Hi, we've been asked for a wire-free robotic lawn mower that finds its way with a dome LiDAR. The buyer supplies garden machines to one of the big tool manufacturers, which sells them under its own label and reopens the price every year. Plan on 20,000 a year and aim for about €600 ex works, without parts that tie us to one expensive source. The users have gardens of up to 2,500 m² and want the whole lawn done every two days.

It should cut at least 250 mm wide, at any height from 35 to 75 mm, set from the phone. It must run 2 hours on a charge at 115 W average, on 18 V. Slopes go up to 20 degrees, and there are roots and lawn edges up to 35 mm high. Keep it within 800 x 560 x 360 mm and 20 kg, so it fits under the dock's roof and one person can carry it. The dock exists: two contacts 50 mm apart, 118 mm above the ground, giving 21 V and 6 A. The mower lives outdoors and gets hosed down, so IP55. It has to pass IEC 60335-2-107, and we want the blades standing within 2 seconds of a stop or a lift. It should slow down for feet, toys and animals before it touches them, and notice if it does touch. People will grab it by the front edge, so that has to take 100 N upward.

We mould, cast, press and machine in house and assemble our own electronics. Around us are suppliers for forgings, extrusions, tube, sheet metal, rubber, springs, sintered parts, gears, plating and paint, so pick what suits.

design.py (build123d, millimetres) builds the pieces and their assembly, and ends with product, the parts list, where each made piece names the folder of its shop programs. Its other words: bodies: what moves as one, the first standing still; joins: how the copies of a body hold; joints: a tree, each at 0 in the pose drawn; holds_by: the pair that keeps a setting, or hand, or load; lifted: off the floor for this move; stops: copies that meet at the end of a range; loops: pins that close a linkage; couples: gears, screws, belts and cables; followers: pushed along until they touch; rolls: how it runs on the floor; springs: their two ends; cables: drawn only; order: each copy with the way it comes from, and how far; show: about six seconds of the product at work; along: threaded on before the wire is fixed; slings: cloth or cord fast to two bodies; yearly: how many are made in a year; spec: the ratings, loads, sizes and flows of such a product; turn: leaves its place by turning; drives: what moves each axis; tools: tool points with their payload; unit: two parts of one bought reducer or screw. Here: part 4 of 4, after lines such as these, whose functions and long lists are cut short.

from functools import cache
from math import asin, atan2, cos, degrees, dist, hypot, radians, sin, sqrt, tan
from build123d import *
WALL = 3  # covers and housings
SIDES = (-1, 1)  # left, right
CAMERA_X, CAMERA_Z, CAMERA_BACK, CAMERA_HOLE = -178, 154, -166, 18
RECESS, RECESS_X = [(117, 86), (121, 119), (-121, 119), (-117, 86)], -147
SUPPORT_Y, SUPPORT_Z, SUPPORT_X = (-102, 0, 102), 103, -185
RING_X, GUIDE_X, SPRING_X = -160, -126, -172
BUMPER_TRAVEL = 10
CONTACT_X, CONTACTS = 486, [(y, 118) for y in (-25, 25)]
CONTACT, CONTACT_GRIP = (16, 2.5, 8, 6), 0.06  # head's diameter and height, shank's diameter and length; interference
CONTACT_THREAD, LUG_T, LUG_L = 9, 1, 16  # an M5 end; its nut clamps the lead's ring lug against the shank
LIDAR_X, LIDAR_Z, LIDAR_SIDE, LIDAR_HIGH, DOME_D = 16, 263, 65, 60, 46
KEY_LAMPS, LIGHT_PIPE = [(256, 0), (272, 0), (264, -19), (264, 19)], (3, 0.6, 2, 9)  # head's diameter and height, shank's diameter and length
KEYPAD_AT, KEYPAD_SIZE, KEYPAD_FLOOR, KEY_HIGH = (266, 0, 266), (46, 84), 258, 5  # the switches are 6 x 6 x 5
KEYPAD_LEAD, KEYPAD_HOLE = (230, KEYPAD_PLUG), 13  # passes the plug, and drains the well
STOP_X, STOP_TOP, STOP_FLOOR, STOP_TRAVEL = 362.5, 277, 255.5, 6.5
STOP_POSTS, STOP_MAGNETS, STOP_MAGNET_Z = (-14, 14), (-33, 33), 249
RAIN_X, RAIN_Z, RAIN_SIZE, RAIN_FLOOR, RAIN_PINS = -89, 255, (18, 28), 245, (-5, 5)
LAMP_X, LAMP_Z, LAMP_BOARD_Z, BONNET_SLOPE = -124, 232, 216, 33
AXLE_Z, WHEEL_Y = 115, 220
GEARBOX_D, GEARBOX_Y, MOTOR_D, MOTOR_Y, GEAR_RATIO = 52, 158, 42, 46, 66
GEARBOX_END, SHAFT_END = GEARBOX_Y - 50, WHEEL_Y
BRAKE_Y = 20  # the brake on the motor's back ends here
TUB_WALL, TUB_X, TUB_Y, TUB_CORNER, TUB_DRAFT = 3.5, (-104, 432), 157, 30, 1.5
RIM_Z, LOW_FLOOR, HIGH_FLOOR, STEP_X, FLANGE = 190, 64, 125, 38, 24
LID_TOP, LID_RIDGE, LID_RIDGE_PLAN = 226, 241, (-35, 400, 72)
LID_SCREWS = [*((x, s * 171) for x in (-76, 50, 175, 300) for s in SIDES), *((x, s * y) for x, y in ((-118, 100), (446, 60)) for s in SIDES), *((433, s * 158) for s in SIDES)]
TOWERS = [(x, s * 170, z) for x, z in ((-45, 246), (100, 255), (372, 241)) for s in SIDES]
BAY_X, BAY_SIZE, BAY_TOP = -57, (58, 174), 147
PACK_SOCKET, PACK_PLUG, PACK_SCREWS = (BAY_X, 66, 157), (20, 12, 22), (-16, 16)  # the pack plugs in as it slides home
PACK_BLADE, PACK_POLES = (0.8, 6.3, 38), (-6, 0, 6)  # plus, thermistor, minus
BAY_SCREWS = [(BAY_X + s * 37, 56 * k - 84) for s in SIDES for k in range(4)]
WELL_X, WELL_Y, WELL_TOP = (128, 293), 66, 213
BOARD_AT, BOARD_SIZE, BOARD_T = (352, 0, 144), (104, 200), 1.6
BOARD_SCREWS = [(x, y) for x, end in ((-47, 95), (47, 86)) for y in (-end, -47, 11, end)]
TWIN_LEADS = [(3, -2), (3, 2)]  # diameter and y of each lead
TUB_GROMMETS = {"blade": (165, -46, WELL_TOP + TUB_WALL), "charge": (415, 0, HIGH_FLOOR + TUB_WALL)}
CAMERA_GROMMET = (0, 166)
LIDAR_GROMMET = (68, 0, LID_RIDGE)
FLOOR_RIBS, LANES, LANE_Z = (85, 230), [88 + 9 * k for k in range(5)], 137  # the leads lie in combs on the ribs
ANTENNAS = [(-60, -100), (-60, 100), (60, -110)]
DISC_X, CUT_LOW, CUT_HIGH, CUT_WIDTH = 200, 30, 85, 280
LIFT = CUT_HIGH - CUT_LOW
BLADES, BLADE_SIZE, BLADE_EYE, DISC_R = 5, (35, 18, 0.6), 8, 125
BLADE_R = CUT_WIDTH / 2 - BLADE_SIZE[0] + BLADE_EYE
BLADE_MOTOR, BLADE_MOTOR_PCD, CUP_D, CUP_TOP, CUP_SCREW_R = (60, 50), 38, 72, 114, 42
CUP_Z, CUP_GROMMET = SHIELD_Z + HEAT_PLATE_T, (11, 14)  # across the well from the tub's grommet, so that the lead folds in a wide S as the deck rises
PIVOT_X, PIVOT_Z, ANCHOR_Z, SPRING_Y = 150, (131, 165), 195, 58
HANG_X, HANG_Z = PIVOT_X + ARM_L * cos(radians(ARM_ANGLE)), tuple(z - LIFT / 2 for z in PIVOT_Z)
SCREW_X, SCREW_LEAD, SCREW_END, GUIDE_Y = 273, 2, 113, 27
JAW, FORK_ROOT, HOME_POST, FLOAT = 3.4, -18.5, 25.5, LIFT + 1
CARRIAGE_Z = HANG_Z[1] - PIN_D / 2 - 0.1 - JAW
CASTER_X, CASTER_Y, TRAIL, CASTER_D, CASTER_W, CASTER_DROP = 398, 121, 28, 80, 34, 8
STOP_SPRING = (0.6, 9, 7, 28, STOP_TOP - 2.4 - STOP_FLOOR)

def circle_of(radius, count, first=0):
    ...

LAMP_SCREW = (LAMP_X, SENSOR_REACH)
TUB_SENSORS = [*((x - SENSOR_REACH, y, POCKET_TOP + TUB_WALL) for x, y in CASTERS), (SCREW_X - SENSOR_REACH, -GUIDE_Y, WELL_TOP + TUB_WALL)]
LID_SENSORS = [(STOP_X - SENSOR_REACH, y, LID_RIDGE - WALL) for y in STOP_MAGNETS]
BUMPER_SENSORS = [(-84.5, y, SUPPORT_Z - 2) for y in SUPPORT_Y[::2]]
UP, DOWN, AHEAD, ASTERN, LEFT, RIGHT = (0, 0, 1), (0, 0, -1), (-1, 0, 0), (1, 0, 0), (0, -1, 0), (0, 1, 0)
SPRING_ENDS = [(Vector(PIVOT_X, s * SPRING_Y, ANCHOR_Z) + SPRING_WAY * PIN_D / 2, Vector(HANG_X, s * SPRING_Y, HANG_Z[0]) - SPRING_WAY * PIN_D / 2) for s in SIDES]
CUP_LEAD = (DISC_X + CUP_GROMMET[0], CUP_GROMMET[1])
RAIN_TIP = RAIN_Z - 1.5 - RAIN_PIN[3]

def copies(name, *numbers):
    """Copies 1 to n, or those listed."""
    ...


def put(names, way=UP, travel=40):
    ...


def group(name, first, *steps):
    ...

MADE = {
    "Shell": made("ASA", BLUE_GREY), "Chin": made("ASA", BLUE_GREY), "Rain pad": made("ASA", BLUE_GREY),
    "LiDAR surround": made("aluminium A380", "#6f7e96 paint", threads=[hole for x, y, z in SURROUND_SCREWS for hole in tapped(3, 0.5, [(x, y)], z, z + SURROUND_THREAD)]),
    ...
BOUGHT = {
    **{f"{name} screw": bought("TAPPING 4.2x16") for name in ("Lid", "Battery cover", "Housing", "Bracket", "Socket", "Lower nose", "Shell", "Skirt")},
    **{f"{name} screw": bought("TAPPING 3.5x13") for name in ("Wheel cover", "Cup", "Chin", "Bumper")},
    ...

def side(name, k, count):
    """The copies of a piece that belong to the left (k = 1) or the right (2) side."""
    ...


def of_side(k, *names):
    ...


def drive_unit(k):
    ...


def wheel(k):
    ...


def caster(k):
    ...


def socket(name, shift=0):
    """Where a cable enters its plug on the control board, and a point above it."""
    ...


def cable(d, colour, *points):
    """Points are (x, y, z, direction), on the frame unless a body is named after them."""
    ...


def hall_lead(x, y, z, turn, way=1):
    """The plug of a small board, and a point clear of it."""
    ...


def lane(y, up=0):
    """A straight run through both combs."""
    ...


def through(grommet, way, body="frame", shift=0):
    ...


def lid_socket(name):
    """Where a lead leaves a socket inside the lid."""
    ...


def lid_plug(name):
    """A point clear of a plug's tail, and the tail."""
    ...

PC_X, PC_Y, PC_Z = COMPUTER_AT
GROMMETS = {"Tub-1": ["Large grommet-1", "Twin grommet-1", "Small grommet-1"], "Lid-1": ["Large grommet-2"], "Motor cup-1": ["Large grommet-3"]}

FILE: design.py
product = {
    "name": "Wire-free robotic lawn mower with a dome LiDAR",
    "yearly": 20000,
    "pieces": {**{name: {"folder": name.lower().replace(" ", "_"), **words} for name, words in MADE.items()}, **BOUGHT},
    "bodies": {
        "frame": ["Tub-1"],
        **{f"{hand} wheel": [*of_side(k, "Output shaft", "Bearing sleeve", "Wheel hub", "Rim", "Tyre", "Wheel cover", "Wheel ring", "Wheel sleeve", "Wheel washer", "Wheel bolt", "Hub cap"),
                             *side("Wheel bearing inner ring", k, 2), *side("Wheel cover screw", k, 4), *side("Hub cap screw", k, 3)] for k, hand in ((1, "left"), (2, "right"))},
        "left rotor": of_side(1, "Drive rotor", "Sun pinion"), "right rotor": of_side(2, "Drive rotor", "Sun pinion"),
        "lead screw": ["Lead screw-1"], "carriage": ["Lift carriage-1", "Lead nut-1", "Home magnet-1", *copies("Lead nut screw", 2)], "shoe": ["Lift shoe-1", "Bellows-1"],
        **{f"{pair} arms": [*of_side(k, "Deck arm", "Deck pin", "Deck clip"), *side("Arm bush", k, 2)] for k, pair in ((1, "lower"), (2, "upper"))},
        "deck": ["Motor cup-1", "Heat plate-1", "Deck shield-1", "Blade motor-1", "Blade shaft seal-1", "Large grommet-3", *copies("Cup screw", 4), *copies("Blade motor screw", 4), *copies("Arm bush", 5, 6, 7, 8)],
        "disc": ["Blade rotor-1", "Disc hub-1", "Hub washer-1", "Hub nut-1", "Cutting disc-1", *copies("Disc screw", 4), *copies("Blade insert", BLADES), *copies("Blade screw", BLADES)],
        **{f"blade {k}": [f"Blade-{k}"] for k in range(1, BLADES + 1)},
        **{f"{hand} caster": [*of_side(k, "Caster stem", "Stem clip", "Caster magnet", "Caster fork", "Stem nut", "Caster sleeve", "Caster bolt", "Caster nut"),
                              *side("Caster spacer", k, 2), *side("Caster bearing inner ring", k, 2)] for k, hand in ((1, "left"), (2, "right"))},
        **{f"{hand} caster wheel": [f"Caster wheel-{k}", *side("Caster bearing outer ring", k, 2)] for k, hand in ((1, "left"), (2, "right"))},
        "bumper": ["Bumper-1", "Bumper carrier-1", *copies("Bumper screw", 4), *copies("Bumper magnet", 2), *(n for name in ("Bumper support", "Plunger", "Plunger nut", "Plunger clip") for n in copies(name, 3))],
        "stop key": ["Stop key-1", *(n for name in ("Stop washer", "Stop screw", "Stop magnet") for n in copies(name, 2))],
    },
    "joins": [
        *([grommet, host, "press"] for host, grommets in GROMMETS.items() for grommet in grommets), ["Breather-1", "Lid-1", "snap"],
        ["Battery pad-1", "Battery-1", "glue"], *([antenna, "Lid-1", "glue"] for antenna in copies("Antenna", 3)),
        *(join for k in (1, 2) for join in (
            [f"Wheel shaft seal-{k}", f"Bearing housing-{k}", "press"], *([ring, f"Bearing housing-{k}", "press"] for ring in side("Wheel bearing outer ring", k, 2)),
            *([ring, f"Output shaft-{k}", "press"] for ring in side("Wheel bearing inner ring", k, 2)),  # a light push fit on the gearbox's shaft as sold
            [f"Wheel sleeve-{k}", f"Rim-{k}", "press"], [f"Tyre-{k}", f"Rim-{k}", "press"], [f"Wheel ring-{k}", f"Wheel cover-{k}", "glue"],
            *([bush, f"Caster socket-{k}", "press"] for bush in side("Caster bush", k, 2)), *([ring, f"Caster wheel-{k}", "press"] for ring in side("Caster bearing outer ring", k, 2)),
            [f"Caster magnet-{k}", f"Caster stem-{k}", "glue"], [f"Bumper magnet-{k}", f"Plunger-{2 * k - 1}", "glue"], [f"Stop magnet-{k}", "Stop key-1", "glue"],
            [f"Rain pin-{k}", "Rain pad-1", "press"], [f"Rain pin socket-{k}", f"Rain pin-{k}", "press"], [f"Charging contact-{k}", "Skirt-1", "press"])),
        ["Home magnet-1", "Lift carriage-1", "glue"], ["Guide rod-1", "Tub-1", "press"],
        *([f"Arm bush-{k}", f"Deck arm-{(k + 1) // 2}" if k < 5 else "Motor cup-1", "press"] for k in range(1, 9)),
        ["Blade shaft seal-1", "Deck shield-1", "press"], *([insert, "Cutting disc-1", "press"] for insert in copies("Blade insert", BLADES)),  # the knurled inserts are melted in
        *([pipe, "Panel-1", "glue"] for pipe in copies("Light pipe", len(KEY_LAMPS))),
        ["Key mat-1", "Panel-1", "glue"], ["Camera bezel-1", "Chin-1", "glue"], ["Camera window-1", "Camera bezel-1", "glue"], *([name, "Shell-1", "glue"] for name in ("Panel-1", "Rain pad-1", "Lamp lens-1")),
    ],
    "joints": [
        *(joint for s, hand in zip(SIDES, ("left", "right")) for joint in (
            {"name": f"{hand} wheel", "type": "hinge", "on": "frame", "moves": f"{hand} wheel", "at": [0, s * WHEEL_Y, AXLE_Z], "axis": LEFT},
            {"name": f"{hand} rotor", "type": "hinge", "on": "frame", "moves": f"{hand} rotor", "at": [0, s * (MOTOR_Y + GEARBOX_END) / 2, AXLE_Z], "axis": LEFT},
            {"name": f"{hand} caster", "type": "turn-slide", "on": "frame", "moves": f"{hand} caster", "at": [CASTER_X, s * CASTER_Y, HIGH_FLOOR], "axis": UP,
             "range": {"slide": [-CASTER_DROP, 0], "turn": [-180, 180]}, "lifted": True, "holds_by": "load"},  # it swivels all round; the range names one turn
            {"name": f"{hand} caster wheel", "type": "hinge", "on": f"{hand} caster", "moves": f"{hand} caster wheel", "at": [CASTER_X + TRAIL, s * CASTER_Y, CASTER_D / 2], "axis": LEFT})),
        {"name": "cutting height", "type": "slide", "on": "frame", "moves": "carriage", "at": [SCREW_X, 0, CARRIAGE_Z], "axis": UP, "range": [0, LIFT]},
        {"name": "lead screw", "type": "hinge", "on": "frame", "moves": "lead screw", "at": [SCREW_X, 0, WELL_TOP + 10], "axis": UP},  # 27.5 turns for the whole height; it stands without a range
        {"name": "deck float", "type": "slide", "on": "carriage", "moves": "shoe", "at": [SCREW_X, GUIDE_Y, CARRIAGE_Z + 9], "axis": UP, "range": [0, FLOAT]},  # at the lowest cut; less by the height set
        # the next three hinges swing only as far as the shoe takes them, 16 degrees each way from level; they stand without a range
        {"name": "upper arms", "type": "hinge", "on": "frame", "moves": "upper arms", "at": [PIVOT_X, 0, PIVOT_Z[1]], "axis": LEFT},
        {"name": "lower arms", "type": "hinge", "on": "frame", "moves": "lower arms", "at": [PIVOT_X, 0, PIVOT_Z[0]], "axis": LEFT},
        {"name": "deck", "type": "hinge", "on": "upper arms", "moves": "deck", "at": [HANG_X, 0, HANG_Z[1]], "axis": LEFT},
        {"name": "cutting disc", "type": "hinge", "on": "deck", "moves": "disc", "at": [DISC_X, 0, CUP_Z + BLADE_MOTOR[1] / 2], "axis": UP},
        *({"name": f"blade {k}", "type": "hinge", "on": "disc", "moves": f"blade {k}", "at": [DISC_X + x, y, CUT_LOW + 0.3], "axis": UP} for k, (x, y) in enumerate(circle_of(BLADE_R, BLADES), 1)),
        {"name": "bumper", "type": "slide", "on": "frame", "moves": "bumper", "at": [GUIDE_X - 10, 0, SUPPORT_Z], "axis": ASTERN, "range": [0, BUMPER_TRAVEL]},  # it also slews 3 degrees each way
        {"name": "stop key", "type": "slide", "on": "frame", "moves": "stop key", "at": [STOP_X, 0, STOP_FLOOR], "axis": DOWN, "range": [0, STOP_TRAVEL]},  # pressed at one end it rocks 6 degrees, and that end's sensor trips
    ],
    "stops": [
        {"joint": "bumper", "at": 0, "between": ["Plunger clip-2", "Nose-1"]}, {"joint": "bumper", "at": BUMPER_TRAVEL, "between": ["Bumper support-2", "Nose-1"]},
        {"joint": "stop key", "at": 0, "between": ["Stop washer-1", "Shell-1"]}, {"joint": "stop key", "at": STOP_TRAVEL, "between": ["Stop key-1", "Shell-1"]},
        *(stop for k, hand in ((1, "left"), (2, "right")) for stop in (
            {"joint": f"{hand} caster.slide", "at": 0, "between": [f"Caster stem-{k}", f"Caster bush-{2 * k - 1}"]},
            {"joint": f"{hand} caster.slide", "at": -CASTER_DROP, "between": [f"Stem clip-{k}", f"Caster bush-{2 * k}"]})),
    ],
    "loops": [{"between": ["lower arms", "deck"], "at": [HANG_X, 0, HANG_Z[0]], "axis": LEFT},
              {"between": ["shoe", "upper arms"], "type": "slot", "along": ASTERN, "at": [HANG_X, 0, HANG_Z[1]], "axis": LEFT}],
    "couples": [
        *({"follows": f"{hand} rotor", "drive": f"{hand} wheel", "ratio": GEAR_RATIO, "between": of_side(k, "Sun pinion", "Output shaft"), "unit": True} for k, hand in ((1, "left"), (2, "right"))),
        {"follows": "lead screw", "drive": "cutting height", "ratio": -360 / SCREW_LEAD, "between": ["Lead screw-1", "Lead nut-1"], "unit": True},
    ],
    "followers": [{"joint": "deck float", "between": ["Lift shoe-1", "Lift carriage-1"], "toward": -1}],
    "drives": [
        *({"joint": f"{hand} wheel", "by": of_side(k, "Drive motor", "Drive rotor"), "rated": 6.5, "peak": 13, "speed": 300} for k, hand in ((1, "left"), (2, "right"))),
        {"joint": "cutting height", "by": ["Lift motor-1", "Lead screw-1"], "rated": 100, "peak": 200, "speed": 4},
        {"joint": "cutting disc", "by": ["Blade motor-1", "Blade rotor-1"], "rated": 0.35, "peak": 0.7, "speed": 15000},
    ],
    "tools": [{"on": "Cutting disc-1", "at": [DISC_X, 0, CUT_LOW], "payload_kg": 0}],
    "rolls": {"along": AHEAD, "wheels": [["left wheel", "Tyre-1"], ["right wheel", "Tyre-2"], ["left caster wheel", "Caster wheel-1"], ["right caster wheel", "Caster wheel-2"]]},

    "springs": [
        *({"copy": f"Bumper spring-{k}", "from": ["bumper", [SPRING_X, y, SUPPORT_Z]], "to": ["frame", [RECESS_X, y, SUPPORT_Z]]} for k, y in enumerate(SUPPORT_Y, 1)),
        *({"copy": f"Stop spring-{k}", "from": ["frame", [STOP_X, y, STOP_FLOOR]], "to": ["stop key", [STOP_X, y, STOP_FLOOR + STOP_SPRING[-1]]]} for k, y in enumerate(STOP_POSTS, 1)),
        *({"copy": f"Relief spring-{k}", "from": ["frame", list(top)], "to": ["lower arms", list(bottom)]} for k, (top, bottom) in enumerate(SPRING_ENDS, 1)),
    ],
    "slings": [["Bellows-1", "frame", "shoe"]],  # a rubber bellows on two collars; it folds, and is neither taut nor shut at the ends of the stroke
    # Rails: VBAT, 18 V (15 to 21), 26 A peak, from the pack through its 35 A socket, 2.5 mm2 leads and the 30 A fuse.
    # VSYS, 1.5 A, from VBAT through the main switch, which the power key or the dock closes and the controller holds; switched off, the mower draws under 0.1 mA.
    # 12 V, 2 A and 3.3 V, 0.3 A from converters on VSYS. VM, 18 V, 12.6 A rated and 24.8 A peak, from VBAT through two 50 A transistors that ramp it up with about 1 A.
    # Dock: 21 V, 6 A through a 10 A fuse, a shunt and a two-way switch, which the controller works by the dock's voltage, the current and the pack's thermistor.
    # The dock also feeds the 3.3 V converter, through a diode, so that the controller can start the charge when the pack's protection has cut off.
    # Drive motors (3.1 A each, 6.2 peak; 8 A relays, 9 A pins) and blade motor (6 A, 12 peak; 16 A relays, 23 A pins): three half bridges each on VM, Hall sensors in the same cable.
    # Drive brakes: a coil each on VM, its leads in the drive motor's cable; 5 W to lift, then 1.25 W at half voltage.
    # Stop: either stop sensor switches VM off and drops the phase relays, which part the motors from their bridges and short the windings, also with no supply.
    # The disc then takes about 2 s to stand, by estimate, which is too long without the brake it still lacks. The drive brakes, which lose their current with VM, hold the mower. The controller reads VM and tries the relays before each start.
    # Lifting: both casters down, or their leads broken, drop the disc's relays. The controller drops them for one caster, and for a lift by the bumper, which the gyro and the unloaded wheels tell.
    # Lift motor (0.3 A) and encoder: H-bridge on VM. Stop, bumper, caster and home sensors, keypad, and rain pins with lamp: 3.3 V, each on its own socket.
    # Computer: 12 V and a serial line from the control board; it feeds the LiDAR (Ethernet), the camera (USB) and the three antennas.
    # The lid's leads have service loops: they are plugged in, and unplugged, with the lid held 100 mm above the rim.
    # The shell's two leads are plugged into the closed lid, and lie in loops on it; the dock's leads are nutted to their contacts from below, once the skirt is on.
    "cables": [
        *(cable(d, colour, (BAY_X + x, PACK_SOCKET[1], PACK_SOCKET[2] + 9, UP), (-32, 74, 188 - x / 2, ASTERN), *lane(LANES[1], 1.5 - x / 2), (284, 90, 184 - x / 2, ASTERN), *end)
          for x, d, colour, end in zip(PACK_POLES, (3.6, 1.2, 3.6), ("red", "grey", "black"), (socket("battery", 3.6), socket("pack heat"), socket("battery", -3.6)))),
        *(cable(5, "black", (0, s * (BRAKE_Y + 4), AXLE_Z + MOTOR_D / 2, UP), (24, s * 44, 162, (0.6, s * 0.8, 0)), *lane(s * LANES[0]), (286, s * 80, 190, (0.7, -s * 0.7, 0)), *socket(name))
          for s, name in zip(SIDES, ("left drive", "right drive"))),
        cable(5, "black", (*CUP_LEAD, CUP_Z + BLADE_MOTOR[1], UP, "deck"), (*CUP_LEAD, CUP_TOP + 5, UP, "deck"), *through(TUB_GROMMETS["blade"], UP), (181, -46, 235, ASTERN), (280, -46, 233, ASTERN), (306, -32, 208, DOWN), *socket("blade")),
        cable(3, "black", (SCREW_X - 68, 4, WELL_TOP + 16, AHEAD), (190, 18, WELL_TOP + 16, RIGHT), (205, 40, WELL_TOP + 16, ASTERN), (295, 42, WELL_TOP + 14, ASTERN), *socket("lift")),
        *(cable(4, "grey", *hall_lead(*at, 180), (-40, s * LANES[2], 156, ASTERN), (20, s * LANES[2], 156, ASTERN), *lane(s * LANES[2]), (302, s * 102, 184, ASTERN), *socket(name))
          for at, s, name in zip(BUMPER_SENSORS, SIDES, ("left bumper", "right bumper"))),
        *(cable(4, "grey", *hall_lead(*at, 0), *socket(name)) for at, name in zip(TUB_SENSORS, ("left caster", "right caster"))),
        cable(4, "grey", *hall_lead(*TUB_SENSORS[-1], 0), (268, -32, 235, ASTERN), (315, -48, 228, ASTERN), (342, -86, 200, DOWN), *socket("home")),
        *(cable(4, "grey", *hall_lead(*at, 0, -1), (358, s * 48, 208, (0.7, s * 0.7, 0)), (410, s * 106, 212, (0, s, 0)), (386, s * 134, 208, AHEAD), (364, s * 112, 196, (0, -s * 0.8, -0.6)), *socket(name))
          for at, s, name in zip(LID_SENSORS, SIDES, ("left stop", "right stop"))),
        cable(4, "blue", (PC_X + 21, PC_Y + 36, PC_Z + 9, UP), (0, 56, 196, (0.6, 0.8, 0)), *lane(LANES[3]), (320, 108, 194, ASTERN), (368, 66, 194, (0.8, -0.6, 0)), *socket("computer")),
        cable(5, "blue", (*LIDAR_GROMMET[:2], LIDAR_Z + 1, DOWN), *through(LIDAR_GROMMET, DOWN), (68, -24, 209, LEFT), (38, -54, 204, AHEAD), (6, -20, 202, RIGHT), (-25, 28, 201, AHEAD), (PC_X + 6, PC_Y + 46, PC_Z + 15, DOWN)),
        cable(4, "black", (CAMERA_BACK + 14, 0, CAMERA_Z, ASTERN), (TUB_X[0] - 6, *CAMERA_GROMMET, ASTERN), (TUB_X[0] + 8, *CAMERA_GROMMET, ASTERN), (PC_X - 27, PC_Y + 34, PC_Z + 15, (0.25, 0.9, 0.35)),
              (PC_X - 23, PC_Y + 66, PC_Z + 33, UP), (PC_X - 19, PC_Y + 50, PC_Z + 49, LEFT), (PC_X - 17, PC_Y + 33, PC_Z + 8, DOWN)),
        cable(4, "grey", (KEYPAD_AT[0] - 22, KEYPAD_LEAD[1], KEYPAD_AT[2] + 3, AHEAD), (*KEYPAD_LEAD, KEYPAD_FLOOR - 1, (-0.3, 0, -0.95)), (205, -38, 246, AHEAD), (122, -50, 246, AHEAD), (100, -28, 248, RIGHT),
              (122, -6, 250, ASTERN), (168, -4, 256, ASTERN), (187, 15, 262, RIGHT), *lid_plug("keypad")),
        cable(4, "grey", lid_socket("keypad"), (114, 52, 208, RIGHT), (140, 80, 204, ASTERN), (300, 80, 204, ASTERN), (376, 36, 194, (0.8, -0.6, 0)), *socket("keypad")),
        cable(4, "grey", (LAMP_X, LAMP_SCREW[1] + 12, LAMP_BOARD_Z + 3, RIGHT), (-104, 62, 230, (0.5, 0.85, 0.15)), (-66, 118, 233, ASTERN), (-10, 128, 236, ASTERN), (12, 108, 240, LEFT), (-10, 88, 246, AHEAD), (-46, 84, 247, AHEAD), *lid_plug("bonnet")),
        *(cable(1.2, "grey", (RAIN_X, y, RAIN_TIP - 6, DOWN), (-86 - y / 4, y + 14, 229, RIGHT), (-62, 112 + y / 4, 229, ASTERN), (-12, 122 + y / 4, 232, ASTERN), (6 + y / 4, 108, 236, LEFT), (-12, 93 - y / 4, 243, AHEAD),
                (-46, 89 - y / 4, 245, AHEAD), *lid_plug("bonnet")) for y in RAIN_PINS),
        cable(4, "grey", lid_socket("bonnet"), (-44, 66, 200, RIGHT), (-44, 112, 204, RIGHT), (-16, 140, 204, ASTERN), (24, 134, 172, DOWN), *lane(LANES[4]), (322, 114, 184, (0.8, -0.6, 0)), *socket("bonnet")),
        *(cable(3, colour, (CONTACT_X - CONTACT[3] - 2.25, y, z + LUG_L, UP), (464, y * 0.8, 150, AHEAD), (450, y / 2, 120, DOWN), (433, y / 4, 100, AHEAD), *through(TUB_GROMMETS["charge"], UP, shift=shift),
                (414, y / 8 + 4, 170, UP), (400, 46 + y / 8, 194, RIGHT), *socket("charge", shift)) for (y, z), colour, (_, shift) in zip(CONTACTS, ("red", "black"), TWIN_LEADS)),
        *(cable(1.2, "black", (x, y - 20 * (1 if y > 0 else -1), LID_TOP - WALL - 0.5, DOWN), loop, (PC_X + 10 * k - 10, PC_Y - 53, PC_Z + 40, DOWN), (PC_X + 10 * k - 10, PC_Y - 53, PC_Z + BOARD_T, DOWN))
          for k, ((x, y), loop) in enumerate(zip(ANTENNAS, ((0, -100, 185, RIGHT), (20, 0, 216, LEFT), (20, -140, 212, AHEAD))))),
    ],
    "order": [
        {"put": ["Tub-1"]}, put(GROMMETS["Tub-1"][:2]), put("Small grommet-1", AHEAD),
        put([*copies("Hall board", 3), *copies("Bumper board", 2)], UP, 130), put(["Battery socket-1", *copies("Battery contact", len(PACK_POLES))], UP, 70),
        put([*copies("Hall board screw", 5), *copies("Battery socket screw", 2)], UP, 130),
        group("bumper", "Bumper carrier-1", put(copies("Bumper support", 3), ASTERN), put(copies("Plunger", 3), ASTERN, 60), put(copies("Plunger nut", 3), AHEAD), put("Bumper-1", AHEAD, 60),
              put(copies("Bumper screw", 4), ASTERN, 60), put(copies("Bumper magnet", 2), ASTERN), put(copies("Bumper spring", 3), ASTERN, 70)),
        group("chin", "Chin-1", put("Camera bezel-1", AHEAD), put("Camera window-1", AHEAD), put("Camera-1", ASTERN), put(copies("Camera screw", 2), ASTERN)),
        group("nose", "Nose-1", put("@bumper", AHEAD, 70), put(copies("Plunger clip", 3), UP, 20), put("@chin", AHEAD, 200), put(copies("Chin screw", 4), ASTERN)),
        put("@nose", AHEAD, 200), put(copies("Upper nose screw", 2), ASTERN), put(copies("Lower nose screw", 2), AHEAD, 60),
        *drive_unit(1), *drive_unit(2),
        put("Lift O-ring-1"), put(["Lift motor-1", "Lead screw-1"], UP, 120), put(copies("Lift motor screw", 4), DOWN, 100), put("Guide rod-1", DOWN, 110),
        put(["Control board-1", "Computer-1"], UP, 80), put([*copies("Control board screw", len(BOARD_SCREWS)), *copies("Computer screw", 4)], UP, 80),
        group("cup", "Motor cup-1", put(GROMMETS["Motor cup-1"]), put(copies("Arm bush", 5, 7), LEFT, 15), put(copies("Arm bush", 6, 8), RIGHT, 15)),
        *(group(f"arms {k}", f"Deck arm-{k}", put(f"Arm bush-{2 * k - 1}", LEFT, 15), put(f"Arm bush-{2 * k}", RIGHT, 15)) for k in (1, 2)),
        group("bracket", "Deck bracket-1", put("@arms 1", ASTERN, 60), put("@arms 2", ASTERN, 60), put(copies("Pivot pin", 3), LEFT, 130), put(copies("Pivot clip", 3), AHEAD, 20)),
        group("deck", "@bracket", put("@cup", ASTERN, 140), put(copies("Deck pin", 2), LEFT, 130), put(copies("Deck clip", 2), AHEAD, 20), put("Relief spring-1", LEFT), put("Relief spring-2", RIGHT), put("Lift shoe-1", ASTERN), put("Bellows-1")),
        put("@deck", DOWN, 150), put(copies("Bracket screw", 4), DOWN, 80),
        group("carriage", "Lift carriage-1", put("Lead nut-1", DOWN), put(copies("Lead nut screw", 2), DOWN), put("Home magnet-1")),
        put("@carriage", DOWN, 180), put("Rod clip-1", ASTERN, 20),  # the lift motor draws the nut onto its screw
        group("blade motor", "Deck shield-1", put("Blade shaft seal-1"), put("Heat plate-1"), put(["Blade motor-1", "Blade rotor-1"]), put(copies("Blade motor screw", 4), DOWN)), put("@blade motor", DOWN, 70), put(copies("Cup screw", 4), DOWN),
        group("lid", "Lid-1", put([*GROMMETS["Lid-1"], "Breather-1", "Keypad socket-1", "Bonnet socket-1"]), put(copies("Socket nut", 2), DOWN, 60),
              put([*copies("Antenna", 3), *copies("Stop board", 2)], DOWN, 60), put(copies("Hall board screw", 6, 7), DOWN, 60),
              put("LiDAR plate-1"), put(["LiDAR-1", "LiDAR dome-1"]), put(copies("LiDAR screw", 4), DOWN, 80)),
        put("Lid seal-1"), put("@lid", UP, 80), put(copies("Lid screw", len(LID_SCREWS)), UP, 70), put("Heat pad-1", UP, 50),
        group("battery", "Battery-1", put("Battery pad-1")), group("hatch", "Battery cover-1", put("Battery gasket-1")),
        put("@battery", DOWN, 100), put("@hatch", DOWN), put(copies("Battery cover screw", len(BAY_SCREWS)), DOWN),
        group("stop key", "Stop key-1", put(copies("Stop magnet", 2), DOWN)), group("rain sensor", "Rain pad-1", put(copies("Rain pin", 2))),
        group("shell", "Shell-1", put(["LiDAR surround-1", "Keypad board-1", "@rain sensor", "Lamp lens-1", *copies("Stop spring", 2)], UP, 50), put(copies("Surround screw", 4), DOWN), put(copies("Keypad screw", 4)),
              put("Panel-1"), put("Key mat-1"), put(copies("Light pipe", len(KEY_LAMPS))), put(copies("Rain pin socket", 2), DOWN),
              put("@stop key"), put(copies("Stop washer", 2), DOWN), put(copies("Stop screw", 2), DOWN), put("Lamp board-1", DOWN), put("Lamp screw-1", DOWN)),
        put(["Keypad plug-1", "Bonnet plug-1"]), put("@shell", UP, 230), put(copies("Shell screw", len(TOWERS)), DOWN, 100), put(copies("Chin screw", 5, 6), DOWN),
        group("skirt", "Skirt-1", put(copies("Charging contact", 2), ASTERN)), put("@skirt", DOWN, 230), put(copies("Skirt screw", 4), DOWN, 150),
        put(copies("Charging lug", 2), AHEAD, 15), put(copies("Contact nut", 2), AHEAD, 20),
        *caster(1), *caster(2), *wheel(1), *wheel(2),
        put("Disc hub-1", DOWN), put("Hub washer-1", DOWN), put("Hub nut-1", DOWN),
        group("disc", "Cutting disc-1", put(copies("Blade insert", BLADES), DOWN)), put("@disc", DOWN), put(copies("Disc screw", 4), DOWN), put(copies("Blade", BLADES), DOWN), put(copies("Blade screw", BLADES), DOWN),
    ],
    "show": [
        {"move": {"cutting height": LIFT, "cutting disc": 720}, "seconds": 1.5},
        {"move": {"roll": 450, "cutting disc": 3600, "cutting height": 25}, "seconds": 2.5, "steady": True},
        {"move": {"bumper": BUMPER_TRAVEL}, "seconds": 0.3},
        {"move": {"bumper": 0, "roll": 380, "left caster.turn": 180, "right caster.turn": -180, "cutting disc": 4320}, "seconds": 0.8},
        {"move": {"roll": 0, "cutting disc": 6480}, "seconds": 1.5, "steady": True},
        {"move": {"stop key": STOP_TRAVEL}, "seconds": 0.3},
    ],
    "spec": {"size": [725, 508, 323], "grams": 17000, "volts": 18, "watts": 115, "ip": 55, "run_hours": 2, "loads": [{"on": "Bumper-1", "newtons": 100, "way": UP, "at": [-220, 0, 92]}]},
}
